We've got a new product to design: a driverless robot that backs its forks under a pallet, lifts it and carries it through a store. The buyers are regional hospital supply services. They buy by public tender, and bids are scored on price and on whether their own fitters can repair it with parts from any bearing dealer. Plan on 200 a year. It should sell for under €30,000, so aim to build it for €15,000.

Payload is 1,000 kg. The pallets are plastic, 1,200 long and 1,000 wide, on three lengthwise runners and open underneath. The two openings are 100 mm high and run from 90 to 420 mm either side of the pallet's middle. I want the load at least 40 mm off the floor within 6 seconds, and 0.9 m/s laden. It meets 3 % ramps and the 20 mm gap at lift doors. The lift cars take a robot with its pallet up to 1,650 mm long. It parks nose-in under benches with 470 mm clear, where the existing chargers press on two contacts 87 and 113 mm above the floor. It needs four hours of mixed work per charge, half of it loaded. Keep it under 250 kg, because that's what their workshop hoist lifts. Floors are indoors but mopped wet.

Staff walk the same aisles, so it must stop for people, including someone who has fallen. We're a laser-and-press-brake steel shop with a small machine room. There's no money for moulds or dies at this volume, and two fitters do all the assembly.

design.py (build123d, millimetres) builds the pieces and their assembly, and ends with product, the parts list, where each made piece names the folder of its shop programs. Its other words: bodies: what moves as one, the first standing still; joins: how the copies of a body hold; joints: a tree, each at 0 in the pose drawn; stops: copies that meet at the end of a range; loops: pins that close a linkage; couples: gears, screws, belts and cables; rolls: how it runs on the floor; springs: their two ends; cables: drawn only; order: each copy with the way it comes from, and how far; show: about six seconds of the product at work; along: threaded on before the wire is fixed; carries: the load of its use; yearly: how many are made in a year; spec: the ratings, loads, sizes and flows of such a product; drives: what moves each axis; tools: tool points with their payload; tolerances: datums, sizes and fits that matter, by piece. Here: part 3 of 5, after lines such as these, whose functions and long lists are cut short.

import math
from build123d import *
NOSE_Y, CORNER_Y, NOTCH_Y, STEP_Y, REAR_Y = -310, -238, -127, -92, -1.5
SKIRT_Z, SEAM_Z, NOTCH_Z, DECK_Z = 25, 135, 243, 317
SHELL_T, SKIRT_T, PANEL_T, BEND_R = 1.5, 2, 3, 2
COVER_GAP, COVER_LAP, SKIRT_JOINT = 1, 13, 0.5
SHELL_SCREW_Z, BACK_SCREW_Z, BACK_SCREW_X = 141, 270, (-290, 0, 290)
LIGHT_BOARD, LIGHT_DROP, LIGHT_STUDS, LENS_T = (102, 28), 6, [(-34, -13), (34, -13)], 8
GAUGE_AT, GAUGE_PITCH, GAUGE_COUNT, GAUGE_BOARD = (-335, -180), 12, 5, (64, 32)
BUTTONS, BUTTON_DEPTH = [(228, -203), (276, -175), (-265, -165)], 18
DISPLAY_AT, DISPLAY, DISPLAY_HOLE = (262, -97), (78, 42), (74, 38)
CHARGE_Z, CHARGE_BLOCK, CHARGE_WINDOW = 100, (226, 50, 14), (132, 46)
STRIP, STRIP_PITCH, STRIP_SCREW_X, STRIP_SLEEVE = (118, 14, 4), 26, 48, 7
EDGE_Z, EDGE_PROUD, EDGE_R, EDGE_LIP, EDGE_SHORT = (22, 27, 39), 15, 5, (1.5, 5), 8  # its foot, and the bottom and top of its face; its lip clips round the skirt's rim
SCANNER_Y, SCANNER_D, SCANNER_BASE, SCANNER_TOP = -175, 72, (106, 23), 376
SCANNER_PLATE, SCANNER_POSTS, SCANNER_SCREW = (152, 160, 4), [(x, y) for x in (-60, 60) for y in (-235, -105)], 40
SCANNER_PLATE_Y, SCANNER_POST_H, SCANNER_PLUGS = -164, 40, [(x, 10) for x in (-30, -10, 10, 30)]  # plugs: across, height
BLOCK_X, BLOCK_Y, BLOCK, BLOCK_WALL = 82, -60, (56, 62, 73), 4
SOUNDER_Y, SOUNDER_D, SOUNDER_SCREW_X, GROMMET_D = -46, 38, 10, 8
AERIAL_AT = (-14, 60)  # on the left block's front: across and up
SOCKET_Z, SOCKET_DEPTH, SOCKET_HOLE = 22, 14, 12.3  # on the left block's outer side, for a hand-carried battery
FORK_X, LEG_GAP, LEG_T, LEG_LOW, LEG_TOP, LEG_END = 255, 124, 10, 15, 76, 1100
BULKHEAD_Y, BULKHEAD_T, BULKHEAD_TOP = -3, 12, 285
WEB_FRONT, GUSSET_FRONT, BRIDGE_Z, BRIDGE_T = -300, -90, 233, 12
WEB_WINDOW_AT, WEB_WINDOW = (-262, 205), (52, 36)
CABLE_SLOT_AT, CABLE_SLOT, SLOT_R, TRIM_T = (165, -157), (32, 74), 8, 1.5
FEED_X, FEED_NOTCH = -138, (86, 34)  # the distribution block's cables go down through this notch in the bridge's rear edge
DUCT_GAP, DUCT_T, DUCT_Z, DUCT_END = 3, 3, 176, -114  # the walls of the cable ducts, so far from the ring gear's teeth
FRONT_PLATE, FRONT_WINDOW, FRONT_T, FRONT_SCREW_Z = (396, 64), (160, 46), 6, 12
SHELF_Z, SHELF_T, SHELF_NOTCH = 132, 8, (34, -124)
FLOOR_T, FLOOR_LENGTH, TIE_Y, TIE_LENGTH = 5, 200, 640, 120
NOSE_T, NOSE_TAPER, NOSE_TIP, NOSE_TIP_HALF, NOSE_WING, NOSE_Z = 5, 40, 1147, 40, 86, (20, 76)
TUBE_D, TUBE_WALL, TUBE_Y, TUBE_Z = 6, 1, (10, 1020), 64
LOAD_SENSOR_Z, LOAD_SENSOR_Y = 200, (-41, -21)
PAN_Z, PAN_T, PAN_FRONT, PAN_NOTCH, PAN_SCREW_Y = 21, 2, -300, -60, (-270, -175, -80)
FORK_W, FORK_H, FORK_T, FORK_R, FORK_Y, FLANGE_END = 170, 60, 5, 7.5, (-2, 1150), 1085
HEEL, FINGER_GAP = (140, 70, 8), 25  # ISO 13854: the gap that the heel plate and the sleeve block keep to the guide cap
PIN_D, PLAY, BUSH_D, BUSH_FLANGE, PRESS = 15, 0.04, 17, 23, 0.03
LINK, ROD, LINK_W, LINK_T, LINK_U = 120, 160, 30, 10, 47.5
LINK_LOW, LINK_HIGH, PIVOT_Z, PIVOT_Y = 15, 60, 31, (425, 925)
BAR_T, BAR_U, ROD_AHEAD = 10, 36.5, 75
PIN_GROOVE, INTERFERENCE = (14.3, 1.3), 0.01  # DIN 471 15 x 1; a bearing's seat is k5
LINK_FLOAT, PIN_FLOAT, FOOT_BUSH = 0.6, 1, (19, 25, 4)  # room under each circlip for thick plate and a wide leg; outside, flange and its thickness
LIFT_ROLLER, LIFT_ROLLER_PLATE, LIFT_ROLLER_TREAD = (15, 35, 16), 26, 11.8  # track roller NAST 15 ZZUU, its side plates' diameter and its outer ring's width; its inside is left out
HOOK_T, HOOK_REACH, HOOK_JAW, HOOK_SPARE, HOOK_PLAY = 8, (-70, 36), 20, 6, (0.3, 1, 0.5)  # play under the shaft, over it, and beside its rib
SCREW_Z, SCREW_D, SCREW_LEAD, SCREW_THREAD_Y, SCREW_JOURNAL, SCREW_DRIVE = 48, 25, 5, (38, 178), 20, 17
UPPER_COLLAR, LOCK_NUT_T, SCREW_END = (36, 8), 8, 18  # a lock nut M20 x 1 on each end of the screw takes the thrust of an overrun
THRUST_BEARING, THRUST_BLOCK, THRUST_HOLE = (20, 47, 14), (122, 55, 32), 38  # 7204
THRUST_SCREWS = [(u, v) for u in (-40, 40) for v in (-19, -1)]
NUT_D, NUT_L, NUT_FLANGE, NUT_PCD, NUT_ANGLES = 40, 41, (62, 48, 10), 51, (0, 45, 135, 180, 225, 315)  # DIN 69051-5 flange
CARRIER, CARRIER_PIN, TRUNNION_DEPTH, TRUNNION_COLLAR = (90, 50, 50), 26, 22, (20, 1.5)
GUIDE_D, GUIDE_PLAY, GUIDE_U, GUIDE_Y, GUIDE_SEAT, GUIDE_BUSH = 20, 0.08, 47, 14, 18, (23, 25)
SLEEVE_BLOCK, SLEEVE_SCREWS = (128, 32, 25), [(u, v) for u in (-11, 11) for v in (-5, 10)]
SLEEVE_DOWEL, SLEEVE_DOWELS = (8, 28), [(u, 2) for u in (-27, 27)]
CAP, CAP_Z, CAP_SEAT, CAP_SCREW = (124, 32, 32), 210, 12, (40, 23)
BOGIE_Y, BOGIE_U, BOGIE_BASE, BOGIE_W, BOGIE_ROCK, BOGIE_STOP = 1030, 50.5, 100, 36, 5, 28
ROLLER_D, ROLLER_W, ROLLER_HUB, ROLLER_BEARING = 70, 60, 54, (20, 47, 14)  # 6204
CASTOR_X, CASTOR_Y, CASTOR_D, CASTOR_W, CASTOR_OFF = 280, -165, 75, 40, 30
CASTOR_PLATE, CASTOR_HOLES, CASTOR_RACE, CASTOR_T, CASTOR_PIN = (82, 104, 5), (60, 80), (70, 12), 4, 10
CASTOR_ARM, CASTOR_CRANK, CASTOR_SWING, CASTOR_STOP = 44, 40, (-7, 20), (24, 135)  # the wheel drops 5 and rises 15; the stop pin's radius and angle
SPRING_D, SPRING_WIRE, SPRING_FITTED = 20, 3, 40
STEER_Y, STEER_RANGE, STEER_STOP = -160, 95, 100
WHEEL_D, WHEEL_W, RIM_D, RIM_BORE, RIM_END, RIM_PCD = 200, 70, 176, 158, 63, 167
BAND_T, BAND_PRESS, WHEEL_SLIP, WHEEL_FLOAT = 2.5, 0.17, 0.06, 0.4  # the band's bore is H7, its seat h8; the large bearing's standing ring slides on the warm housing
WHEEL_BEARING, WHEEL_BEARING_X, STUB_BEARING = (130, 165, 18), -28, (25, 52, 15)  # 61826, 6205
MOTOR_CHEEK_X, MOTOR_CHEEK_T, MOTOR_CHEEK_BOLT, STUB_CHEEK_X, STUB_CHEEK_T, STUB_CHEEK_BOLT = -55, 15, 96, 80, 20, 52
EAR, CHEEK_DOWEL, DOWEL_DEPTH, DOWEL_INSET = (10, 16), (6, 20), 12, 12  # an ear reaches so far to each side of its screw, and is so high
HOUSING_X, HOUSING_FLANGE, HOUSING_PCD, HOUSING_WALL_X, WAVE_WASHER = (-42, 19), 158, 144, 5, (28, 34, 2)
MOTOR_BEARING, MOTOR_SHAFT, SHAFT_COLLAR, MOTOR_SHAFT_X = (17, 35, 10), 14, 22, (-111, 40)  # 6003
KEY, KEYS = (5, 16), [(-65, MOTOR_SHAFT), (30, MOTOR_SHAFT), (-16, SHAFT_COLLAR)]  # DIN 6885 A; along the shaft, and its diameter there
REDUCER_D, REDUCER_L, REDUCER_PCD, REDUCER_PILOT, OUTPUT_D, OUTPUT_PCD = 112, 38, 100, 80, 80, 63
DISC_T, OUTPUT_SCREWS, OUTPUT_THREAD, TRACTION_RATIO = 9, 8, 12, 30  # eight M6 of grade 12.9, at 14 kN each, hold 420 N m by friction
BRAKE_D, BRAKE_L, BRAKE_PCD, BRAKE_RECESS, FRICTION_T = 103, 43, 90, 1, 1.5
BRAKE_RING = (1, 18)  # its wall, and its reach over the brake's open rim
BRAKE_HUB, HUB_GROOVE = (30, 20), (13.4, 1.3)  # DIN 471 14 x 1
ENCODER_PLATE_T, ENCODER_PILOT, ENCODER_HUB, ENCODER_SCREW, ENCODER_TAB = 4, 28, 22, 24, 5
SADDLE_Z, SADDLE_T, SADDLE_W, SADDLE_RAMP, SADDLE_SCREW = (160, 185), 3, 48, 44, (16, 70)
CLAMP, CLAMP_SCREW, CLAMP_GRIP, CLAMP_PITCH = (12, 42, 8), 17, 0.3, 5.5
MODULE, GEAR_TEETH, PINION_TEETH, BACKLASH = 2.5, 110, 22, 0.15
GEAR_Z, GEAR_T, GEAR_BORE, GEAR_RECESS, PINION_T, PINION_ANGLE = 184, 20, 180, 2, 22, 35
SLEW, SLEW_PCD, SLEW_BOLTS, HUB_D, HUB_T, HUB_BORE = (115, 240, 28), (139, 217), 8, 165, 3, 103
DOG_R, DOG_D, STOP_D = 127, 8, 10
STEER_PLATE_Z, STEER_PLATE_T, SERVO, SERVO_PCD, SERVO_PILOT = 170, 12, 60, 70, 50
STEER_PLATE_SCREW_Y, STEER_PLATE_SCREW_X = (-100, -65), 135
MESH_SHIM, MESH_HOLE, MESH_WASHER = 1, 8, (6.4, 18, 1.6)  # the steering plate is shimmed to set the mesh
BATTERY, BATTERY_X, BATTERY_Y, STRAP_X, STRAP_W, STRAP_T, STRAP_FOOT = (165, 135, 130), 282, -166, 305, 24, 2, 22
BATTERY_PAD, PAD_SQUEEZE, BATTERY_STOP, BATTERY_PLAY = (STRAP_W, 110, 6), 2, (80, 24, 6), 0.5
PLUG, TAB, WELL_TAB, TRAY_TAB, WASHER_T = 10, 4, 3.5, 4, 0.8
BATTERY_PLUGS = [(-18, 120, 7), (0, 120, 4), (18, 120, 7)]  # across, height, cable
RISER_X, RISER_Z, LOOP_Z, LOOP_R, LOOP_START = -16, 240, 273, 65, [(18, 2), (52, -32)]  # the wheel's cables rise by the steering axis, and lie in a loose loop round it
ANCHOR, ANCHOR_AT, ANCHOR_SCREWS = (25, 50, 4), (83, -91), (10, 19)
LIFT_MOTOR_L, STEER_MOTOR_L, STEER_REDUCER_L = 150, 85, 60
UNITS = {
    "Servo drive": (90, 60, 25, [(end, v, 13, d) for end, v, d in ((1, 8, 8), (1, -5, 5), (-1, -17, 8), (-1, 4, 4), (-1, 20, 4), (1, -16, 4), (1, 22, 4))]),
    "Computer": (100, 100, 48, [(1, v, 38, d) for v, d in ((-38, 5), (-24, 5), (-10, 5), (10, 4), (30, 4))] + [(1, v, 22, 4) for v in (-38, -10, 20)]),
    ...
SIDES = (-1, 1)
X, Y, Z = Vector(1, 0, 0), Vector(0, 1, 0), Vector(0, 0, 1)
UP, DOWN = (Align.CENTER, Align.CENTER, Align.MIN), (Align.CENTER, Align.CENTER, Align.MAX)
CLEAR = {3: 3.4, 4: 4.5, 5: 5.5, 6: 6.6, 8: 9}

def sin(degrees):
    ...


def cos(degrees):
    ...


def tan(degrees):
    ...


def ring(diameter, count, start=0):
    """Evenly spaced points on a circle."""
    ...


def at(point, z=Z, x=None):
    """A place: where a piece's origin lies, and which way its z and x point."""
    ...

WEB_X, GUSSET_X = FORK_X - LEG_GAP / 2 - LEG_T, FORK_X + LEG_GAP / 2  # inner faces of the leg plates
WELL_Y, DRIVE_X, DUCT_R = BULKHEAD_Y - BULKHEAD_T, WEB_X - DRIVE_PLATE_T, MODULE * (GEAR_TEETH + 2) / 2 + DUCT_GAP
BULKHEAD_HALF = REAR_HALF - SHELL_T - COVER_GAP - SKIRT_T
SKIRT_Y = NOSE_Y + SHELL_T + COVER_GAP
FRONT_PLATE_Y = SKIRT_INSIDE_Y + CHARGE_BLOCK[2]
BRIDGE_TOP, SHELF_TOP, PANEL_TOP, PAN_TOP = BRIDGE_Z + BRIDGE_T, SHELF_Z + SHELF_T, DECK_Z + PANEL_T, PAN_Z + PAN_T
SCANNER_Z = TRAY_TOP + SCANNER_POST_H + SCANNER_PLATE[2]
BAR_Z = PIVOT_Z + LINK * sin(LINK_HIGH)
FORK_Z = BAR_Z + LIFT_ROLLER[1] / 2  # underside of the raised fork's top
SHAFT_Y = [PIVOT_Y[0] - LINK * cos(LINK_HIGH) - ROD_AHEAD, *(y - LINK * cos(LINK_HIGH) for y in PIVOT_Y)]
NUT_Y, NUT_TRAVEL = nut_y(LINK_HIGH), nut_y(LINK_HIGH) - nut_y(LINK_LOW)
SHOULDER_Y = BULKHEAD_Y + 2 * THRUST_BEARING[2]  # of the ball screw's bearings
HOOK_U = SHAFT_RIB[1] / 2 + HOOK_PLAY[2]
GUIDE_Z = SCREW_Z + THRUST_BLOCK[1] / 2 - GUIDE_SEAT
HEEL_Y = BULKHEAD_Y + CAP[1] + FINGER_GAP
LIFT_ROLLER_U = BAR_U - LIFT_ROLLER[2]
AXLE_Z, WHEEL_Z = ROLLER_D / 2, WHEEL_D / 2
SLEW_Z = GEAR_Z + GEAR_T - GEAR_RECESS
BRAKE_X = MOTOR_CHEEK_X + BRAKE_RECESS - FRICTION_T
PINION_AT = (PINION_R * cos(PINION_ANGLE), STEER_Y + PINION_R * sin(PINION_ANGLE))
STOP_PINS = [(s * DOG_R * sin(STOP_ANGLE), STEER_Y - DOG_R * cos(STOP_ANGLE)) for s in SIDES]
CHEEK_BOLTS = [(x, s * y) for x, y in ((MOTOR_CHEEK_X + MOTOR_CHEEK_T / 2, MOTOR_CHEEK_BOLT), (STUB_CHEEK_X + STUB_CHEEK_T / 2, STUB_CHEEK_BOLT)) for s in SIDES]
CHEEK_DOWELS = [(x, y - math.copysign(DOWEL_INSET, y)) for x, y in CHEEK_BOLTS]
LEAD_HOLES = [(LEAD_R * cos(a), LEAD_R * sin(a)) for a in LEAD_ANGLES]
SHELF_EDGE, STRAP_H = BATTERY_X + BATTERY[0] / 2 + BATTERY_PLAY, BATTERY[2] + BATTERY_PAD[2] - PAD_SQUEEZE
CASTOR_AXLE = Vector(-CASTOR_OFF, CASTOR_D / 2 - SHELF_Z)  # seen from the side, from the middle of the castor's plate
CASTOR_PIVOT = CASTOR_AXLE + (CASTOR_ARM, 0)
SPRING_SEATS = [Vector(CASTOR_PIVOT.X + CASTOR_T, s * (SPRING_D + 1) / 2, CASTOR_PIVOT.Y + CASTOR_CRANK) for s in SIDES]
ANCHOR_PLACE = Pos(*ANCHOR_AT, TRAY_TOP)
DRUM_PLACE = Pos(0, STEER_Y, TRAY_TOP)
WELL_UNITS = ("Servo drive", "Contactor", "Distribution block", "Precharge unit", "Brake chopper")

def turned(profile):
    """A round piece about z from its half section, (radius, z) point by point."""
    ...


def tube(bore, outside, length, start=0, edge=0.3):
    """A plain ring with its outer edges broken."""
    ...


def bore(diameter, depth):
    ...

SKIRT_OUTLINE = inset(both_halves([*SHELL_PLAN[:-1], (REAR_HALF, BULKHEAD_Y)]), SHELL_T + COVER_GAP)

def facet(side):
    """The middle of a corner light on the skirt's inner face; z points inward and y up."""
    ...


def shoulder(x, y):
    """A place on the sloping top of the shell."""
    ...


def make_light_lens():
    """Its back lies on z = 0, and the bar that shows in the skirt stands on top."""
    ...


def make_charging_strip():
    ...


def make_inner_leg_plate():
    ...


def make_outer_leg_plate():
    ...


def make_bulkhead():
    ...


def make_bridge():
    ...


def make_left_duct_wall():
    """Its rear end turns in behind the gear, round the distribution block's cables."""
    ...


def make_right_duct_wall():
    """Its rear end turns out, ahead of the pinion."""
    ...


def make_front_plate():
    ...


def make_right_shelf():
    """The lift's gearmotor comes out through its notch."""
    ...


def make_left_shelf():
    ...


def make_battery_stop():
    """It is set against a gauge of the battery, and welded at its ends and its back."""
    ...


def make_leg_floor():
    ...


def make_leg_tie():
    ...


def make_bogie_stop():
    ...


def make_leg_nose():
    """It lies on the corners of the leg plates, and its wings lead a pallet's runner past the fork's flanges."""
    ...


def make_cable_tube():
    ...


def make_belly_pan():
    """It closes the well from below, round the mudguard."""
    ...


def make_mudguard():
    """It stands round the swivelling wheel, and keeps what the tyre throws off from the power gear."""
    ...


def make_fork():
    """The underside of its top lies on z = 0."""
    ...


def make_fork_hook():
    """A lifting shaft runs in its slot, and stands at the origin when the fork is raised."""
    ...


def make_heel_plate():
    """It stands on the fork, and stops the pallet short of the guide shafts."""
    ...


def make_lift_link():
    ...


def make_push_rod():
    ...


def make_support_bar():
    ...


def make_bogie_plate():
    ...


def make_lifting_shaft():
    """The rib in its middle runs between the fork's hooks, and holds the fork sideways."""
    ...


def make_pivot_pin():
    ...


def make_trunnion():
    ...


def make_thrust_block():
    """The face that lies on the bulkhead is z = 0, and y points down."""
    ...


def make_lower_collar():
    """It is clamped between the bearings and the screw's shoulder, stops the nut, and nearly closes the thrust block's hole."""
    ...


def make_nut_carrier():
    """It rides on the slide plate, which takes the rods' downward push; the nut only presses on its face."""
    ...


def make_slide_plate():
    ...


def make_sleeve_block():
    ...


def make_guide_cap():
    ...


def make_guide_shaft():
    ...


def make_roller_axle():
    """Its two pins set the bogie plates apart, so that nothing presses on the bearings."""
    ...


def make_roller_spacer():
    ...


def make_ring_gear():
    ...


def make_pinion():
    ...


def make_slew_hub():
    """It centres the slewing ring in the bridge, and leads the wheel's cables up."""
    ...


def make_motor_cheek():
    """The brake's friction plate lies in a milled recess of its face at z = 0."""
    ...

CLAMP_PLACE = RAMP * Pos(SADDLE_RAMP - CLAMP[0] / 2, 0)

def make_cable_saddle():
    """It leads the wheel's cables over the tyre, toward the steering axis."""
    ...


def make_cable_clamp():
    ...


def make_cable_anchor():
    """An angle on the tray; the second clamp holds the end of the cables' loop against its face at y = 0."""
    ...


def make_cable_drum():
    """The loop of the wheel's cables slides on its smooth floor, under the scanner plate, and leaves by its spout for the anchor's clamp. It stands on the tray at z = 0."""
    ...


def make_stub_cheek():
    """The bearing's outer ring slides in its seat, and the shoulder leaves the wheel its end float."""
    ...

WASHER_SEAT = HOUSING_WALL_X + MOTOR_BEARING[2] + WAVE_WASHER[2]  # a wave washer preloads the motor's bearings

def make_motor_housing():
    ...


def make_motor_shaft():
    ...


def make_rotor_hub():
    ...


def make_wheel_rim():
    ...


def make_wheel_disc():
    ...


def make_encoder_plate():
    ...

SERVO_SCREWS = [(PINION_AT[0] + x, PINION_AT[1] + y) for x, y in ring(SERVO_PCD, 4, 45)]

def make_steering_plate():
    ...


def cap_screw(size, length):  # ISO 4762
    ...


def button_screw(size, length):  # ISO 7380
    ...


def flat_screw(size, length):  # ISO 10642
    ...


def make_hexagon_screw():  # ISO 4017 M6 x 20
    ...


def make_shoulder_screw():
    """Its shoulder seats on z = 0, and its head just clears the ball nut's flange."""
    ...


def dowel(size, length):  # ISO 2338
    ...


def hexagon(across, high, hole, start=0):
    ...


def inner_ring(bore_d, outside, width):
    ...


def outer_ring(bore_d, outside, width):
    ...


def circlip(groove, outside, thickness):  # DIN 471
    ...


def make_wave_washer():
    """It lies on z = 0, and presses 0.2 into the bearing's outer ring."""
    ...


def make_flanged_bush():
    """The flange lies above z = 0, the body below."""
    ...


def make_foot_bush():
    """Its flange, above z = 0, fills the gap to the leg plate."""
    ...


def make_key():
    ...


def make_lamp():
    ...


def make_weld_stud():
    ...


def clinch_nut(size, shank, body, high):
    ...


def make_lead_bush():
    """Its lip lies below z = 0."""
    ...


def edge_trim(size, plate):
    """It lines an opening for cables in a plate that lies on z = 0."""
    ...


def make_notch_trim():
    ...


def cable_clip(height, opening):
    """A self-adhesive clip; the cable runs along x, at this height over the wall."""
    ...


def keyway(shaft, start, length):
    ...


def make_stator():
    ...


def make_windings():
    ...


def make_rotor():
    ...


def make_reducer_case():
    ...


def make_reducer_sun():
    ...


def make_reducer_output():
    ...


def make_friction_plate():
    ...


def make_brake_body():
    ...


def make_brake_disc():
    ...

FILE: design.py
def make_encoder_case():
    with BuildPart() as case:
        with BuildSketch():
            SlotCenterToCenter(2 * ENCODER_SCREW, 9, rotation=90)
        extrude(amount=ENCODER_TAB)
        add(tube(0, 40, 11, edge=1))
        Cylinder(ENCODER_PILOT / 2, 2, align=DOWN)
        with Locations((0, 0, 9.5)):
            bore(ENCODER_HUB + 2.4, 12)
        with Locations(*[(0, s * ENCODER_SCREW, ENCODER_TAB) for s in SIDES]):
            bore(CLEAR[3], ENCODER_TAB)
    return case.part


def make_slew_outer():
    with BuildPart() as outer:
        add(tube(GEAR_BORE - 4, SLEW[1], SLEW[2], edge=0.5))
        with Locations(*[(x, y, SLEW[2]) for x, y in ring(SLEW_PCD[1], SLEW_BOLTS)]):
            bore(CLEAR[8], SLEW[2])
            bore(14, 9)
    return outer.part


def make_slew_inner():
    with BuildPart() as inner:
        add(tube(SLEW[0], GEAR_BORE - 4.2, SLEW[2], edge=0.5))
        with Locations(*[(x, y, SLEW[2]) for x, y in ring(SLEW_PCD[0], SLEW_BOLTS, 22.5)]):
            bore(8, SLEW[2])
    return inner.part


def servo_motor(length, plugs):
    """A servo of frame 60 from its flange at z = 0; plugs: (place, cable)."""
    with BuildPart() as motor:
        with BuildSketch():
            Rectangle(SERVO, SERVO)
            chamfer(vertices(), 7)
        extrude(amount=length - 22)
        with BuildSketch():
            RectangleRounded(SERVO - 4, SERVO - 4, 12)
        extrude(amount=length)
        chamfer(motor.faces().sort_by(Axis.Z)[-1].edges(), 2)
        for place, cable in plugs:
            with Locations(place):
                Cylinder(cable / 2 + 2.5, PLUG + 3, align=DOWN)
    return motor.part


LIFT_PLUGS = [(at((v, 0, LIFT_MOTOR_L + PLUG)), cable) for v, cable in ((-13, 8), (13, 5))]
STEER_PLUGS = [(at((0, SERVO / 2 + PLUG, h), Y), cable) for h, cable in ((30, 8), (50, 5))]


def make_steering_reducer():
    """It hangs under its flange at z = 0."""
    with BuildPart() as case:
        Cylinder(SERVO / 2, STEER_REDUCER_L, align=DOWN)
        with BuildSketch(Plane.XY, Plane.XY.offset(12 - STEER_REDUCER_L)):
            RectangleRounded(SERVO + 2, SERVO + 2, 5)
        extrude(amount=-12)
        Cylinder(SERVO_PILOT / 2, 5, align=UP)
        with Locations(*ring(SERVO_PCD, 4, 45)):
            bore(5, 12)
        with Locations((0, 0, 5)):
            bore(17.1, 35)
    return case.part


def make_steering_shaft():
    foot = GEAR_Z - 1 - STEER_PLATE_Z
    with BuildPart() as shaft:
        add(turned([(0, -30), (8.5, -30), (8.5, foot), (MOTOR_SHAFT / 2, foot), (MOTOR_SHAFT / 2, foot + PINION_T - 0.5), (0, foot + PINION_T - 0.5)]))
        with Locations((0, 0, foot + 1)):
            Box(MOTOR_SHAFT / 2 + 2, KEY[0] - 0.04, 20, align=(Align.MIN, Align.CENTER, Align.MIN))
        with Locations((0, 0, foot + PINION_T - 0.5)):
            bore(5, 14)
    return shaft.part


def make_lift_reducer():
    """The output's axis is z, the flange lies on z = 0, and the motor stands on top, at +y."""
    with BuildPart() as case:
        with BuildSketch():
            RectangleRounded(96, 56, 4)
        extrude(amount=10)
        with Locations((0, -28, 10)):
            Box(SERVO + 2, 75, SERVO + 2, align=(Align.CENTER, Align.MIN, Align.MIN))
        chamfer(case.edges().group_by(Axis.Z)[-1], 2)
        Cylinder(THRUST_HOLE / 2 - 0.15, 2, align=DOWN)
        with Locations((0, 0, 55)):
            bore(30.1, 57)
        with Locations(*[(u, v, 10) for u, v in THRUST_SCREWS]):
            bore(CLEAR[6], 10)
    return case.part


def make_lift_output():
    with BuildPart() as sleeve:
        add(tube(0, 30, 54, 1))
        keyway(SCREW_DRIVE, 1, 54)
    return sleeve.part


def make_ball_screw():
    """Its bearings end at z = 0."""
    thread, (start, end), spigot = SHOULDER_Y - WELL_Y - 3, (y - SHOULDER_Y for y in SCREW_THREAD_Y), SCREW_DRIVE / 2 - 0.01
    with BuildPart() as screw:
        add(turned([(0, -72), (spigot - 0.5, -72), (spigot, -71.5), (spigot, -thread), (SCREW_JOURNAL / 2, -thread), (SCREW_JOURNAL / 2, start), (SCREW_D / 2, start), (SCREW_D / 2, end),
                    (SCREW_JOURNAL / 2, end), (SCREW_JOURNAL / 2, end + SCREW_END - 1), (SCREW_JOURNAL / 2 - 1, end + SCREW_END), (0, end + SCREW_END)]))
        with Locations((0, 0, -70)):
            Box(SCREW_DRIVE / 2 + 1.1, KEY[0] - 0.04, 25, align=(Align.MIN, Align.CENTER, Align.MIN))
    return screw.part


def make_ball_nut():
    """The flange's seat lies on z = 0."""
    with BuildPart() as nut:
        with BuildSketch():
            Circle(NUT_FLANGE[0] / 2)
            Rectangle(*NUT_FLANGE[:2], mode=Mode.INTERSECT)
            with Locations(*[(NUT_PCD / 2 * cos(a), NUT_PCD / 2 * sin(a)) for a in NUT_ANGLES]):
                Circle(CLEAR[6] / 2, mode=Mode.SUBTRACT)
        extrude(amount=-NUT_FLANGE[2])
        add(tube(0, NUT_D, NUT_L, edge=0.5))
        with Locations((0, 0, NUT_L)):
            bore(SCREW_D + 0.1, NUT_L + NUT_FLANGE[2])
    return nut.part


def make_lock_nut():
    with BuildPart() as nut:
        add(turned([(SCREW_JOURNAL / 2, 0), (13, 0), (16, 2), (16, LOCK_NUT_T), (SCREW_JOURNAL / 2, LOCK_NUT_T)]))
        with PolarLocations(16, 4):
            Box(4, 4, LOCK_NUT_T, align=UP, mode=Mode.SUBTRACT)
    return nut.part


def make_roller_hub():
    r, half, seat = ROLLER_HUB / 2, ROLLER_W / 2, (ROLLER_BEARING[1] - PRESS) / 2
    return turned([(r, -half), (r, half), (seat, half), (seat, half - ROLLER_BEARING[2]), (seat - 4, half - ROLLER_BEARING[2]), (seat - 4, ROLLER_BEARING[2] - half), (seat, ROLLER_BEARING[2] - half), (seat, -half)])


# The sprung castor hangs under z = 0, and its wheel trails toward -x.
ARM_INSIDE = CASTOR_W / 2 + 1
FORK_INSIDE, CROWN_Z = ARM_INSIDE + CASTOR_T + 0.5, -CASTOR_PLATE[2] - CASTOR_RACE[1]
STOP_AT = CASTOR_PIVOT + Vector(CASTOR_STOP[0], 0).rotate(Axis.Z, CASTOR_STOP[1])


def make_castor_plate():
    with BuildPart() as plate:
        with BuildSketch():
            RectangleRounded(*CASTOR_PLATE[:2], 8)
            with GridLocations(*CASTOR_HOLES, 2, 2):
                Circle(CLEAR[8] / 2, mode=Mode.SUBTRACT)
        extrude(amount=-CASTOR_PLATE[2])
        Cylinder(CASTOR_RACE[0] / 2, CASTOR_PLATE[2] + CASTOR_RACE[1] / 2, align=DOWN)  # upper ball race
        Cylinder(CASTOR_PIN, CASTOR_T - CROWN_Z, align=DOWN)  # king pin, riveted under the fork
        with Locations((0, 0, CROWN_Z - CASTOR_T)):
            Cylinder(CASTOR_PIN + 4, 4, align=DOWN)
    return plate.part


def make_castor_fork():
    front, low = SPRING_SEATS[0].X + SPRING_FITTED, SPRING_SEATS[0].Z - SPRING_D / 2 - 4
    with BuildPart() as fork:
        with BuildSketch(Plane.XZ):
            Polygon((-26, CROWN_Z), (-26, CROWN_Z - 8), (front + CASTOR_T, low), (front + CASTOR_T, CROWN_Z), align=None)
            with Locations(CASTOR_PIVOT, STOP_AT):
                Circle(CASTOR_PIN)
            make_hull()
        extrude(amount=FORK_INSIDE + CASTOR_T, both=True)
        with Locations((front, 0, CROWN_Z - CASTOR_T)):
            Box(SHELF_Z, 2 * FORK_INSIDE, SHELF_Z, align=(Align.MAX, Align.CENTER, Align.MAX), mode=Mode.SUBTRACT)
        with Locations((0, 0, CROWN_Z)):
            Cylinder(CASTOR_RACE[0] / 2, CASTOR_RACE[1] / 2, align=UP)  # lower ball race
            Cylinder(CASTOR_PIN + 0.05, 2 * CASTOR_RACE[1], mode=Mode.SUBTRACT)
        with Locations(*[at((p.X, s * ARM_INSIDE, p.Y), s * Y) for p in (CASTOR_PIVOT, STOP_AT) for s in SIDES]):
            Cylinder(CASTOR_PIN / 2, 2 * CASTOR_T + 3, align=UP)  # the arm's pivot and its stop
        with Locations(*[at(seat + X * SPRING_FITTED, X) for seat in SPRING_SEATS]):
            Cylinder(SPRING_D / 2 - SPRING_WIRE - 0.5, 4, align=DOWN)
    return fork.part


def make_castor_arm():
    """A bell crank: the wheel's rise presses the springs against the fork's front."""
    seat = SPRING_SEATS[0]
    with BuildPart() as arm:
        with BuildSketch(Plane.XZ):
            with Locations(CASTOR_AXLE, CASTOR_PIVOT):
                Circle(CASTOR_PIN)
            with Locations((seat.X - CASTOR_T / 2, seat.Z)):
                Rectangle(CASTOR_T, SPRING_D + 6)
            make_hull()
            with Locations(CASTOR_PIVOT):
                Circle(CASTOR_PIN / 2 + 0.05, mode=Mode.SUBTRACT)
            with BuildLine(mode=Mode.PRIVATE) as swing:
                CenterArc(CASTOR_PIVOT, CASTOR_STOP[0], CASTOR_STOP[1] + CASTOR_SWING[0], CASTOR_SWING[1] - CASTOR_SWING[0])
            SlotArc(swing.edge(), CASTOR_PIN + 0.04, mode=Mode.SUBTRACT)
        extrude(amount=ARM_INSIDE + CASTOR_T, both=True)
        Box(2 * SHELF_Z, 2 * ARM_INSIDE, SHELF_Z, align=DOWN, mode=Mode.SUBTRACT)
        with Locations((seat.X - CASTOR_T / 2, 0, seat.Z)):
            Box(CASTOR_T, 2 * ARM_INSIDE, SPRING_D + 6)
        with Locations(*[at(seat, X) for seat in SPRING_SEATS]):
            Cylinder(SPRING_D / 2 - SPRING_WIRE - 0.5, 4, align=UP)
        with Locations(at((CASTOR_AXLE.X, 0, CASTOR_AXLE.Y), Y)):
            Cylinder(CASTOR_PIN / 2, 2 * ARM_INSIDE)  # axle bolt
            for s in SIDES:
                add(Rot(90 - 90 * s, 0, 0) * hexagon(16, 6, 0, ARM_INSIDE + CASTOR_T))
    return arm.part


def make_castor_wheel():
    with BuildPart() as wheel:
        with Locations(at((CASTOR_AXLE.X, 0, CASTOR_AXLE.Y), Y)):
            add(tube(0, CASTOR_D, CASTOR_W, -CASTOR_W / 2, edge=3))
            Cylinder(CASTOR_PIN, 2 * ARM_INSIDE - 0.4)
            Cylinder(CASTOR_PIN / 2 + 0.05, 2 * ARM_INSIDE, mode=Mode.SUBTRACT)
    return wheel.part

# Bought electrics


def electrical_unit(name):
    """A housing with cooling ribs on a base with two tabs, and a keyed plug in each socket."""
    length, width, height, plugs = UNITS[name]
    with BuildPart() as unit:
        with BuildSketch():
            RectangleRounded(min(length, 24), width + 4 * TAB, 2)
            with GridLocations(0, width + 2 * TAB, 1, 2):
                Circle(CLEAR[4] / 2 if name in WELL_UNITS else CLEAR[3] / 2, mode=Mode.SUBTRACT)
        extrude(amount=WELL_TAB if name in WELL_UNITS else TRAY_TAB)
        with BuildSketch():
            RectangleRounded(length, width, 3)
        extrude(amount=height)
        if name in ("Servo drive", "Computer", "Converter", "Brake chopper"):
            with Locations((0, 0, height)), GridLocations(0, 8, 1, width // 8 - 1):
                Box(length, 4, 4, align=DOWN, mode=Mode.SUBTRACT)
        for end, across, high, cable in plugs:
            with Locations((end * (length + PLUG) / 2, across, high)):
                Box(PLUG, cable + 6, cable + 4)
    return unit.part


def make_battery():
    with BuildPart() as pack:
        Box(*BATTERY, align=UP)
        fillet(pack.edges().filter_by(Axis.Z), 6)
        chamfer(pack.edges().group_by(Axis.Z)[-1], 2)
        for y, high, cable in BATTERY_PLUGS:
            with Locations(at((-BATTERY[0] / 2, y, high), -X)):
                Cylinder(cable / 2 + 3, 4, align=UP)
    return pack.part


def make_scanner_base():
    side, high = SCANNER_BASE
    with BuildPart() as base:
        with BuildSketch():
            RectangleRounded(side, side, 12)
        extrude(amount=high - 3)
        Cylinder(SCANNER_D / 2, PANEL_TOP + 4 - SCANNER_Z, align=UP)
        with Locations(*[at((x, y, 0), -Z) for x, y in ring(SCANNER_SCREW * 2 * math.sqrt(2), 4, 45)]):
            bore(5, 10)
        with Locations(*[at((x, side / 2, z), Y) for x, z in SCANNER_PLUGS]):
            Cylinder(7, PLUG, align=UP)  # M12 plugs
    return base.part


def make_scanner_window():
    return tube(0, SCANNER_D - 2, 40, PANEL_TOP + 4 - SCANNER_Z, edge=0)


def make_scanner_cap():
    return tube(0, SCANNER_D, SCANNER_TOP - PANEL_TOP - 44, PANEL_TOP + 44 - SCANNER_Z, edge=1.5)


def panel_switch(bezel, high, depth):
    """The fixed part of a 22 mm panel switch; the panel's face is z = 0."""
    return turned([(0, -depth), (10, -depth), (10, -14), (11, -14), (11, 0), (bezel / 2, 0), (bezel / 2, high - 1), (bezel / 2 - 1, high), (0, high)])


def make_stop_head():
    return turned([(0, 12), (12, 12), (12, 15), (20, 15), (20, 22), (18, 26), (12, 28.5), (0, 29)])


def make_switch_key():
    with BuildPart() as key:
        Cylinder(9, 3, align=UP)
        with BuildSketch(Plane.YZ):
            with Locations((0, 10)):
                RectangleRounded(20, 16, 6)
                with Locations((0, 3)):
                    Circle(2, mode=Mode.SUBTRACT)
        extrude(amount=2, both=True)
    return key.part


def make_button():
    return turned([(0, -BUTTON_DEPTH), (11, -BUTTON_DEPTH), (11, 0), (12.5, 0), (12.5, 0.6), (11, 2), (8.3, 2), (8.3, 0.5), (8, 0.5), (8, 1.7), (7.7, 2), (0, 2)])


def make_release_socket():
    """Its cap is closed, and the block's face is z = 0."""
    return turned([(0, -SOCKET_DEPTH), (6, -SOCKET_DEPTH), (6, 0), (9, 0), (9, 5), (8, 6), (0, 6)])


def make_display():
    with BuildPart() as display:
        with BuildSketch():
            RectangleRounded(*DISPLAY, 2)
        extrude(amount=1.5)
        with BuildSketch():
            RectangleRounded(DISPLAY_HOLE[0] - 0.4, DISPLAY_HOLE[1] - 0.4, 1.5)
        extrude(amount=-16)
    return display.part


def make_sounder():
    """It stands on z = 0 and faces -y."""
    r = SOUNDER_D / 2
    with BuildPart() as sounder:
        with Locations(at((0, 14, r - 1), -Y)):
            add(turned([(0, 0), (r - 3, 0), (r, 3), (r, 26), (r - 2, 28), (r - 5, 28), (r - 5, 26.5), (5, 26.5), (5, 24), (0, 24)]))
        split(bisect_by=Plane.XY)
        Box(2 * SOUNDER_SCREW_X + 9, 20, 9, align=UP)
        with Locations(*[at((s * SOUNDER_SCREW_X, 0, 0), -Z) for s in SIDES]):
            bore(3, 9)
    return sounder.part


def make_aerial():
    """A stub aerial on a swivel; its SMA socket passes the panel at z = 0."""
    with BuildPart() as aerial:
        Cylinder(6.35 / 2, 9, align=DOWN)
        Cylinder(6, 18, align=UP)
        with Locations((0, 0, 22)):
            Sphere(9)
        with Locations(at((0, 0, 22), (-0.35, 0.75, 0.6))):
            Cone(4.5, 3, 34, align=UP)
    return aerial.part


def barrel_sensor(size, length, wall):
    """It looks along +z from z = 0, with its lock nut behind the wall that it is screwed into."""
    with BuildPart() as sensor:
        Cylinder(size / 2, length, align=DOWN)
        add(hexagon(1.5 * size, 3, 0, -wall - 3))
    return sensor.part


def contact_edge(side):
    """It is clipped on the skirt's lower rim and glued to its face, along the nose and the facet. Its hollow is left out"""
    (foot, low, high), (lip, grip), (nose, corner) = EDGE_Z, EDGE_LIP, (Vector(p) for p in SKIRT_OUTLINE[5:7])
    with BuildPart() as edge:
        with BuildLine() as rim:
            FilletPolyline((SKIRT_JOINT, SKIRT_Y), nose, corner + (nose - corner).normalized() * EDGE_SHORT, radius=BEND_R + SKIRT_T)
        with BuildSketch(Plane((SKIRT_JOINT, SKIRT_Y, 0), Y, X)):
            Polygon((-EDGE_PROUD, low), (-lip, foot), (SKIRT_T + lip, foot), (SKIRT_T + lip, SKIRT_Z + grip), (SKIRT_T, SKIRT_Z + grip), (SKIRT_T, SKIRT_Z), (0, SKIRT_Z), (0, high), (-EDGE_PROUD, high), align=None)
            fillet(vertices().group_by(Axis.X)[0], EDGE_R)
        sweep(path=rim.line)
        if side < 0:
            mirror(about=Plane.YZ, mode=Mode.REPLACE)
    return edge.part


def make_load_sensor():
    """Its side lies on z = 0, and it looks along +x."""
    with BuildPart() as sensor:
        Box(31, 20, 11, align=UP)
        chamfer(sensor.edges().filter_by(Axis.Z), 1.5)
        with Locations(*[at((s * (LOAD_SENSOR_Y[1] - LOAD_SENSOR_Y[0]) / 2, 0, 0), -Z) for s in SIDES]):
            bore(3, 11)
    return sensor.part


# Places. What comes once a side is numbered from the left.
FORKS = [s * FORK_X for s in SIDES]
CASTORS = [s * CASTOR_X for s in SIDES]
WHEEL = at((0, STEER_Y, WHEEL_Z), X, Y)
BRAKE = at((BRAKE_X, STEER_Y, WHEEL_Z), -X, -Y)
ENCODER = BRAKE * Pos(0, 0, BRAKE_L + ENCODER_PLATE_T)
SWIVEL = Pos(0, STEER_Y, 0)
CLAMPS = [SWIVEL * CLAMP_PLACE, at((*ANCHOR_AT, LOOP_Z), -Y, X)]
PINION_TURN = Rot(0, 0, PINION_ANGLE + 180 + 180 / PINION_TEETH + PINION_ANGLE % (360 / GEAR_TEETH) * GEAR_TEETH / PINION_TEETH)  # in mesh
LINK_WAY = Vector(0, -cos(LINK_HIGH), sin(LINK_HIGH))
ROD_WAY = Vector(0, SHAFT_Y[0] - NUT_Y, BAR_Z - SCREW_Z).normalized()
LINKS = [(x, k, y, top) for x in FORKS for y, top in zip(PIVOT_Y, SHAFT_Y[1:]) for k in SIDES]
PAIRS = [(x, k) for x in FORKS for k in SIDES]
ROLLER_Y = [BOGIE_Y + s * BOGIE_BASE / 2 for s in SIDES]
LIFT_ROLLERS = [at((x + k * LIFT_ROLLER_U, y, BAR_Z), k * X) for x in FORKS for y in SHAFT_Y for k in SIDES]
ROLLER_BEARINGS = [at((x + k * ROLLER_W / 2, y, AXLE_Z), -k * X) for x in FORKS for y in ROLLER_Y for k in SIDES]
THRUST_BEARINGS = [at((x, BULKHEAD_Y + k * THRUST_BEARING[2], SCREW_Z), Y) for x in FORKS for k in (0, 1)]
MOTOR_BEARINGS = [WHEEL * Pos(0, 0, x) for x in (HOUSING_X[0] - MOTOR_BEARING[2], HOUSING_WALL_X)]
LIFT_REDUCERS = [at((x, WELL_Y, SCREW_Z), -Y, X) for x in FORKS]
LIFT_MOTORS = [Pos(x, WELL_Y - 41, SCREW_Z + 47) for x in FORKS]
STEER_MOTOR = at((*PINION_AT, STEER_PLATE_Z - STEER_REDUCER_L), -Z, X)
NUTS = [at((x, NUT_Y - CARRIER_PIN, SCREW_Z), Y, X) for x in FORKS]
CASTOR_TOPS = [Pos(x, CASTOR_Y, SHELF_Z) * Rot(0, 0, -90) for x in CASTORS]
LIGHTS = [facet(s) * Pos(0, 0, LENS_T - SKIRT_T) for s in SIDES]  # the undersides of their boards
GAUGE = shoulder(*GAUGE_AT) * Pos(0, 0, -SHELL_T) * Rot(180, 0, 0)  # the shell's underside there
CHARGER = at((0, FRONT_PLATE_Y, CHARGE_Z), -Y, X)
STRIP_SCREWS = [CHARGER * Pos(k * STRIP_SCREW_X, s * STRIP_PITCH / 2) for s in SIDES for k in SIDES]
LUGS = [place * Rot(180, 0, turn) * Pos(2, 0) for place, turn in zip(STRIP_SCREWS[1:3], (0, 180))]
BLOCKS = [Pos(s * BLOCK_X, BLOCK_Y, PANEL_TOP) for s in SIDES]
KEY_SWITCH, STOP_BUTTON = (place * Pos(0, 0, BLOCK[2]) for place in BLOCKS)
AERIAL = BLOCKS[0] * at((AERIAL_AT[0], -BLOCK[1] / 2, AERIAL_AT[1]), -Y, X)
SOCKET = BLOCKS[0] * at((-BLOCK[0] / 2, 0, SOCKET_Z), -X, Y)
BATTERIES = [Pos(s * BATTERY_X, BATTERY_Y, SHELF_TOP) * Rot(0, 0, 90 - 90 * s) for s in SIDES]
SKIRT_HALF = BULKHEAD_HALF + SKIRT_T
BATTERY_STOPS = [at((s * x, BATTERY_Y, z + BATTERY_STOP[1] / 2), s * X, Y) for s in SIDES for x, z in ((WEB_X + LEG_T, SHELF_TOP), (SHELF_EDGE, SHELF_Z))]
POWER_CLIPS = [(30, z) for z in range(55, 128, 18)]  # on the bulkhead, behind the mudguard
LEAD_CLIPS = [(at((s * (WEB_X + LEG_T), y, 97), s * X, Y), f"Inner leg plate-{n}") for n, s in enumerate(SIDES, 1) for y in (-190, -120)]
STEER_PLATE_MID = STEER_PLATE_Z + STEER_PLATE_T / 2
TUBE_X = [s * (WEB_X - TUBE_D / 2) for s in SIDES]
SHELL_SCREWS = [at((s * (WEB_X + LEG_T / 2), NOSE_Y, SHELL_SCREW_Z), -Y) for s in SIDES]

if __name__ == "__main__":
    inner_leg, outer_leg, floor, tie, bogie_stop, nose, pipe = make_inner_leg_plate(), make_outer_leg_plate(), make_leg_floor(), make_leg_tie(), make_bogie_stop(), make_leg_nose(), make_cable_tube()
    fork, hook, link, rod, bar, shaft, pin, trunnion = make_fork(), make_fork_hook(), make_lift_link(), make_push_rod(), make_support_bar(), make_lifting_shaft(), make_pivot_pin(), make_trunnion()
    block, carrier, slide_plate, sleeve, cap, guide = make_thrust_block(), make_nut_carrier(), make_slide_plate(), make_sleeve_block(), make_guide_cap(), make_guide_shaft()
    bogie, axle, spacer, heel, foot_bush, shoulder_screw = make_bogie_plate(), make_roller_axle(), make_roller_spacer(), make_heel_plate(), make_foot_bush(), make_shoulder_screw()
    bush, lamp, stud, key, clinch, lens, strip = make_flanged_bush(), make_lamp(), make_weld_stud(), make_key(), clinch_nut(3, 4.2, 6.3, 1.5), make_light_lens(), make_charging_strip()
    unit = {name: electrical_unit(name) for name in UNITS}
    cap_screws = {size: cap_screw(*size) for size in ((3, 8), (3, 12), (4, 8), (5, 10), (5, 12), (5, 20), (5, 40), (5, 55), (6, 20), (6, 25), (8, 25), (8, 30), (8, 35))}
    button_screws = {size: button_screw(*size) for size in ((3, 8), (3, 10), (4, 10), (4, 12), (5, 12), (5, 30), (8, 12))}
    flat_screws = {size: flat_screw(*size) for size in ((3, 8), (4, 30), (5, 12), (5, 16), (5, 20))}
    m3_nut, panel_nut, proximity, clip = hexagon(5.5, 2.4, 3), hexagon(26, 2.5, 22), barrel_sensor(8, 32, BULKHEAD_T + 0.5), circlip(PIN_GROOVE[0], 17.8, 1)
    assembly = Compound(children=[
        at((0, BULKHEAD_Y, 0), -Y, X) * make_bulkhead(),  # Bulkhead-1
        *[at((x, 0, 0), X, Y) * inner_leg for x in (-WEB_X - LEG_T, WEB_X)],  # Inner leg plate
        *[at((x, 0, 0), X, Y) * outer_leg for x in (-GUSSET_X - LEG_T, GUSSET_X)],  # Outer leg plate
        Pos(0, 0, BRIDGE_Z) * make_bridge(),  # Bridge-1
        Pos(0, 0, DUCT_Z) * make_left_duct_wall(),  # Left duct wall-1
        Pos(0, 0, DUCT_Z) * make_right_duct_wall(),  # Right duct wall-1
        at((0, FRONT_PLATE_Y + FRONT_T, CHARGE_Z), -Y, X) * make_front_plate(),  # Front plate-1
        *[at((s * (WEB_X + LEG_T / 2), FRONT_PLATE_Y, CHARGE_Z + k * FRONT_SCREW_Z), -Y) * cap_screw(5, 16) for s in SIDES for k in SIDES],  # Front screw
        Pos(0, 0, SHELF_Z) * make_left_shelf(),  # Left shelf-1
        Pos(0, 0, SHELF_Z) * make_right_shelf(),  # Right shelf-1
        *[place * make_battery_stop() for place in BATTERY_STOPS],  # Battery stop
        *[Pos(s * CABLE_SLOT_AT[0], CABLE_SLOT_AT[1], BRIDGE_Z) * edge_trim(CABLE_SLOT, BRIDGE_T) for s in SIDES],  # Edge trim
        Pos(FEED_X, WELL_Y, BRIDGE_Z) * make_notch_trim(),  # Notch trim-1
        *[at((s * WEB_X, *WEB_WINDOW_AT), s * X, Y) * edge_trim(WEB_WINDOW, LEG_T) for s in SIDES],  # Window trim
        *[at((x, WELL_Y, z), -Y, X) * cable_clip(14, 8.8) for x, z in POWER_CLIPS],  # Power clip
        *[place * cable_clip(5.5, 5.6) for place, _ in LEAD_CLIPS],  # Lead clip
        *[Pos(x, 0, LEG_LOW) * floor for x in FORKS],  # Leg floor
        *[Pos(x, TIE_Y, LEG_LOW) * tie for x in FORKS],  # Leg tie
        *[Pos(x, BOGIE_Y, AXLE_Z + BOGIE_W / 2 / cos(BOGIE_ROCK) + BOGIE_STOP / 2 * tan(BOGIE_ROCK)) * bogie_stop for x in FORKS],  # Bogie stop
        *[Pos(x, LEG_END, NOSE_Z[0]) * nose for x in FORKS],  # Leg nose
        *[at((x, TUBE_Y[0], TUBE_Z), Y) * pipe for x in TUBE_X],  # Cable tube
        Pos(0, 0, PAN_Z) * make_belly_pan(),  # Belly pan-1
        Pos(0, STEER_Y, PAN_TOP) * make_mudguard(),  # Mudguard-1
        *[at((s * (WEB_X + LEG_T / 2), y, PAN_Z), -Z) * button_screws[5, 12] for s in SIDES for y in PAN_SCREW_Y],  # Pan screw
        *[Pos(x, y, BRIDGE_TOP - 36) * tube(0, STOP_D, 36, edge=1) for x, y in STOP_PINS],  # Steering stop
        SWIVEL * Pos(0, 0, GEAR_Z) * make_ring_gear(),  # Ring gear-1
        SWIVEL * Pos(0, -DOG_R, GEAR_Z + 6) * tube(0, DOG_D, 32, edge=0.8),  # Steering dog-1
        SWIVEL * Pos(0, 0, SLEW_Z) * make_slew_outer(),  # Slewing outer ring-1
        SWIVEL * Pos(0, 0, SLEW_Z) * make_slew_inner(),  # Slewing inner ring-1
        SWIVEL * Pos(0, 0, BRIDGE_Z - HUB_T) * make_slew_hub(),  # Slew hub-1
        *[SWIVEL * Pos(x, y, SLEW_Z + SLEW[2] - 9) * cap_screws[8, 35] for x, y in ring(SLEW_PCD[1], SLEW_BOLTS)],  # Gear screw
        *[SWIVEL * Pos(x, y, BRIDGE_TOP) * cap_screws[8, 35] for x, y in ring(SLEW_PCD[0], SLEW_BOLTS, 22.5)],  # Bridge screw
        *[SWIVEL * at((x, y, GEAR_Z - EAR[1]), -Z) * cap_screws[8, 30] for x, y in CHEEK_BOLTS],  # Cheek screw
        *[SWIVEL * Pos(x, y, GEAR_Z - DOWEL_DEPTH + 1) * dowel(*CHEEK_DOWEL) for x, y in CHEEK_DOWELS],  # Cheek dowel
        WHEEL * Pos(0, 0, MOTOR_CHEEK_X) * make_motor_cheek(),  # Motor cheek-1
        WHEEL * Pos(0, 0, STUB_CHEEK_X) * make_stub_cheek(),  # Stub cheek-1
        WHEEL * make_motor_housing(),  # Motor housing-1
        *[WHEEL * at((x, y, MOTOR_CHEEK_X), -Z) * cap_screws[6, 25] for x, y in ring(HOUSING_PCD, 6, 30)],  # Housing screw
        *[WHEEL * Pos(x, y, MOTOR_CHEEK_X) * make_lead_bush() for x, y in LEAD_HOLES],  # Lead bush
        SWIVEL * make_cable_saddle(),  # Cable saddle-1
        *[WHEEL * at((s * SADDLE_SCREW[0], SADDLE_SCREW[1], MOTOR_CHEEK_X - SADDLE_T), -Z) * cap_screws[4, 8] for s in SIDES],  # Saddle screw
        *[place * make_cable_clamp() for place in CLAMPS],  # Cable clamp
        *[place * Pos(0, s * CLAMP_SCREW, CLAMP[2]) * cap_screws[3, 12] for place in CLAMPS for s in SIDES],  # Clamp screw
        ANCHOR_PLACE * make_cable_anchor(),  # Cable anchor-1
        DRUM_PLACE * make_cable_drum(),  # Cable drum-1
        WHEEL * make_stator(),  # Traction stator-1
        WHEEL * make_windings(),  # Traction windings-1
        WHEEL * make_rotor(),  # Traction rotor-1
        WHEEL * make_rotor_hub(),  # Rotor hub-1
        WHEEL * make_motor_shaft(),  # Motor shaft-1
        *[WHEEL * at((diameter / 2 - 3, 0, z), X, Z) * key for z, diameter in KEYS],  # Key
        *[place * inner_ring(*MOTOR_BEARING) for place in MOTOR_BEARINGS],  # Motor bearing inner
        *[place * outer_ring(*MOTOR_BEARING) for place in MOTOR_BEARINGS],  # Motor bearing outer
        WHEEL * at((0, 0, WASHER_SEAT), -Z, X) * make_wave_washer(),  # Wave washer-1
        WHEEL * make_reducer_case(),  # Wheel reducer case-1
        WHEEL * make_reducer_sun(),  # Wheel reducer sun-1
        WHEEL * make_reducer_output(),  # Wheel reducer output-1
        *[WHEEL * Pos(x, y, HOUSING_X[1] + REDUCER_L - 7) * cap_screws[5, 40] for x, y in ring(REDUCER_PCD, 6)],  # Reducer screw
        WHEEL * Pos(0, 0, WHEEL_BEARING_X) * inner_ring(*WHEEL_BEARING),  # Wheel bearing inner-1
        WHEEL * Pos(0, 0, WHEEL_BEARING_X) * outer_ring(*WHEEL_BEARING),  # Wheel bearing outer-1
        WHEEL * make_wheel_rim(),  # Wheel rim-1
        WHEEL * tube(RIM_D, RIM_D + 2 * BAND_T, WHEEL_W, -WHEEL_W / 2, edge=0),  # Tyre band-1
        WHEEL * tube(RIM_D + 2 * BAND_T, WHEEL_D, WHEEL_W, -WHEEL_W / 2, edge=3),  # Tyre-1
        WHEEL * make_wheel_disc(),  # Wheel disc-1
        *[WHEEL * Pos(x, y, RIM_END + DISC_T) * cap_screws[5, 20] for x, y in ring(RIM_PCD, 6)],  # Rim screw
        *[WHEEL * Pos(x, y, RIM_END + DISC_T) * cap_screws[6, 20] for x, y in ring(OUTPUT_PCD, OUTPUT_SCREWS)],  # Flange screw
        WHEEL * Pos(0, 0, STUB_CHEEK_X) * inner_ring(*STUB_BEARING),  # Stub bearing inner-1
        WHEEL * Pos(0, 0, STUB_CHEEK_X) * outer_ring(*STUB_BEARING),  # Stub bearing outer-1
        WHEEL * Pos(0, 0, STUB_CHEEK_X + STUB_BEARING[2]) * circlip(23.9, 29.9, 1.2),  # Stub circlip-1
        BRAKE * make_friction_plate(),  # Friction plate-1
        BRAKE * make_brake_body(),  # Brake body-1
        BRAKE * tube(BRAKE_D, BRAKE_D + 2 * BRAKE_RING[0], BRAKE_RING[1] + FRICTION_T - BRAKE_RECESS, BRAKE_RECESS - FRICTION_T, edge=0),  # Brake ring-1
        BRAKE * Rot(0, 0, 180) * make_brake_disc(),  # Brake disc-1
        BRAKE * Pos(0, 0, BRAKE_HUB[1]) * circlip(HUB_GROOVE[0], 17.4, 1),  # Brake circlip-1
        BRAKE * Pos(0, 0, BRAKE_L) * make_encoder_plate(),  # Encoder plate-1
        *[ENCODER * Pos(x, y) * cap_screws[5, 55] for x, y in ring(BRAKE_PCD, 3, 90)],  # Brake screw
        ENCODER * make_encoder_case(),  # Encoder case-1
        ENCODER * tube(MOTOR_SHAFT, ENCODER_HUB, 8, 0.5),  # Encoder hub-1
        *[ENCODER * Pos(0, s * ENCODER_SCREW, ENCODER_TAB) * cap_screws[3, 8] for s in SIDES],  # Encoder screw
        Pos(0, 0, STEER_PLATE_Z) * make_steering_plate(),  # Steering plate-1
        Pos(*PINION_AT, STEER_PLATE_Z) * make_steering_reducer(),  # Steering reducer-1
        STEER_MOTOR * servo_motor(STEER_MOTOR_L, STEER_PLUGS),  # Steering motor-1
        Pos(*PINION_AT, STEER_PLATE_Z) * PINION_TURN * make_steering_shaft(),  # Steering shaft-1
        Pos(*PINION_AT, GEAR_Z - 1) * PINION_TURN * make_pinion(),  # Pinion-1
        Pos(*PINION_AT, GEAR_Z - 1 + PINION_T) * tube(5.3, 20, 1.5, edge=0),  # Pinion washer-1
        Pos(*PINION_AT, GEAR_Z + 0.5 + PINION_T) * cap_screws[5, 12],  # Pinion screw-1
        *[Pos(x, y, STEER_PLATE_Z + STEER_PLATE_T) * flat_screws[5, 20] for x, y in SERVO_SCREWS],  # Steering motor screw
        *[at((WEB_X + LEG_T, y, STEER_PLATE_MID), X) * tube(*MESH_WASHER, edge=0) for y in STEER_PLATE_SCREW_Y],  # Steering plate washer
        *[at((WEB_X + LEG_T + MESH_WASHER[2], y, STEER_PLATE_MID), X) * make_hexagon_screw() for y in STEER_PLATE_SCREW_Y],  # Steering plate screw
        at((STEER_PLATE_SCREW_X, WELL_Y, STEER_PLATE_MID), -Y) * tube(6.1, 12, MESH_SHIM, edge=0),  # Mesh shim-1
        at((STEER_PLATE_SCREW_X, BULKHEAD_Y, STEER_PLATE_MID), Y) * cap_screws[6, 20],  # Mesh screw-1
        *[Pos(x, 0, FORK_Z) * fork for x in FORKS],  # Fork
        *[at((x + k * (HOOK_U + HOOK_T / 2) - HOOK_T / 2, y, BAR_Z), X, Y) * hook for x in FORKS for y in SHAFT_Y[1:] for k in SIDES],  # Fork hook
        *[at((x, HEEL_Y + HEEL[2], FORK_Z + FORK_T), -Y, X) * heel for x in FORKS],  # Heel plate
        *[Pos(x, GUIDE_Y, FORK_Z + FORK_T) * sleeve for x in FORKS],  # Sleeve block
        *[at((x + u, GUIDE_Y + v, FORK_Z), -Z) * flat_screws[5, 16] for x in FORKS for u, v in SLEEVE_SCREWS],  # Sleeve screw
        *[Pos(x + u, GUIDE_Y + v, FORK_Z) * dowel(*SLEEVE_DOWEL) for x in FORKS for u, v in SLEEVE_DOWELS],  # Sleeve dowel
        *[Pos(x + k * GUIDE_U, GUIDE_Y, FORK_Z + FORK_T) * tube(GUIDE_D, *GUIDE_BUSH) for x, k in PAIRS],  # Guide bush
        *[Pos(x + k * GUIDE_U, GUIDE_Y, GUIDE_Z) * guide for x, k in PAIRS],  # Guide shaft
        *[Pos(x, BULKHEAD_Y + CAP[1] / 2, CAP_Z) * cap for x in FORKS],  # Guide cap
        *[at((x + k * CAP_SCREW[0], WELL_Y, CAP_Z + CAP_SCREW[1]), -Y) * cap_screws[8, 25] for x, k in PAIRS],  # Cap screw
        *[at((x + k * (LINK_U + LINK_T / 2), y, PIVOT_Z), k * X, LINK_WAY) * link for x, k, y, _ in LINKS],  # Lift link
        *[at((x + k * (LINK_U + LINK_T), y, PIVOT_Z), k * X) * foot_bush for x, k, y, _ in LINKS],  # Link foot bush
        *[at((x + k * LINK_U, top, BAR_Z), -k * X) * bush for x, k, _, top in LINKS],  # Link head bush
        *[at((x + k * (LINK_U + LINK_T / 2), NUT_Y, SCREW_Z), k * X, ROD_WAY) * rod for x, k in PAIRS],  # Push rod
        *[at((x + k * LINK_U, NUT_Y, SCREW_Z), -k * X) * bush for x, k in PAIRS],  # Rod foot bush
        *[at((x + k * LINK_U, SHAFT_Y[0], BAR_Z), -k * X) * bush for x, k in PAIRS],  # Rod head bush
        *[at((x + k * (BAR_U + BAR_T / 2), SHAFT_Y[0], BAR_Z), k * X, Y) * bar for x, k in PAIRS],  # Support bar
        *[at((x, y, BAR_Z), X) * shaft for x in FORKS for y in SHAFT_Y],  # Lifting shaft

        *[place * tube(LIFT_ROLLER[0], LIFT_ROLLER_PLATE, LIFT_ROLLER[2]) for place in LIFT_ROLLERS],  # Lift roller inner
        *[place * tube(LIFT_ROLLER_PLATE + 0.4, LIFT_ROLLER[1], LIFT_ROLLER_TREAD, (LIFT_ROLLER[2] - LIFT_ROLLER_TREAD) / 2) for place in LIFT_ROLLERS],  # Lift roller outer
        *[at((x + k * (LINK_U + LINK_T + LINK_FLOAT), y, BAR_Z), k * X, Z) * clip for x, k in PAIRS for y in SHAFT_Y],  # Shaft circlip
        *[at((x + k * (LINK_U + LINK_T + LINK_FLOAT), NUT_Y, SCREW_Z), k * X, Z) * clip for x, k in PAIRS],  # Trunnion circlip
        *[at((x, y, z), X) * pin for x in FORKS for y, z in (*((y, PIVOT_Z) for y in PIVOT_Y), (BOGIE_Y, AXLE_Z))],  # Pivot pin
        *[at((x + k * (LEG_GAP / 2 + LEG_T + PIN_FLOAT), y, z), k * X, Z) * clip for x, k in PAIRS for y, z in (*((y, PIVOT_Z) for y in PIVOT_Y), (BOGIE_Y, AXLE_Z))],  # Pin circlip
        *[at((x, BULKHEAD_Y, SCREW_Z), Y, X) * block for x in FORKS],  # Thrust block
        *[place * inner_ring(*THRUST_BEARING) for place in THRUST_BEARINGS],  # Thrust bearing inner
        *[place * outer_ring(*THRUST_BEARING) for place in THRUST_BEARINGS],  # Thrust bearing outer
        *[at((x, SHOULDER_Y, SCREW_Z), Y, X) * make_ball_screw() for x in FORKS],  # Ball screw
        *[at((x, BULKHEAD_Y, SCREW_Z), -Y) * make_lock_nut() for x in FORKS],  # Lock nut
        *[at((x, SHOULDER_Y, SCREW_Z), Y, X) * make_lower_collar() for x in FORKS],  # Lower collar
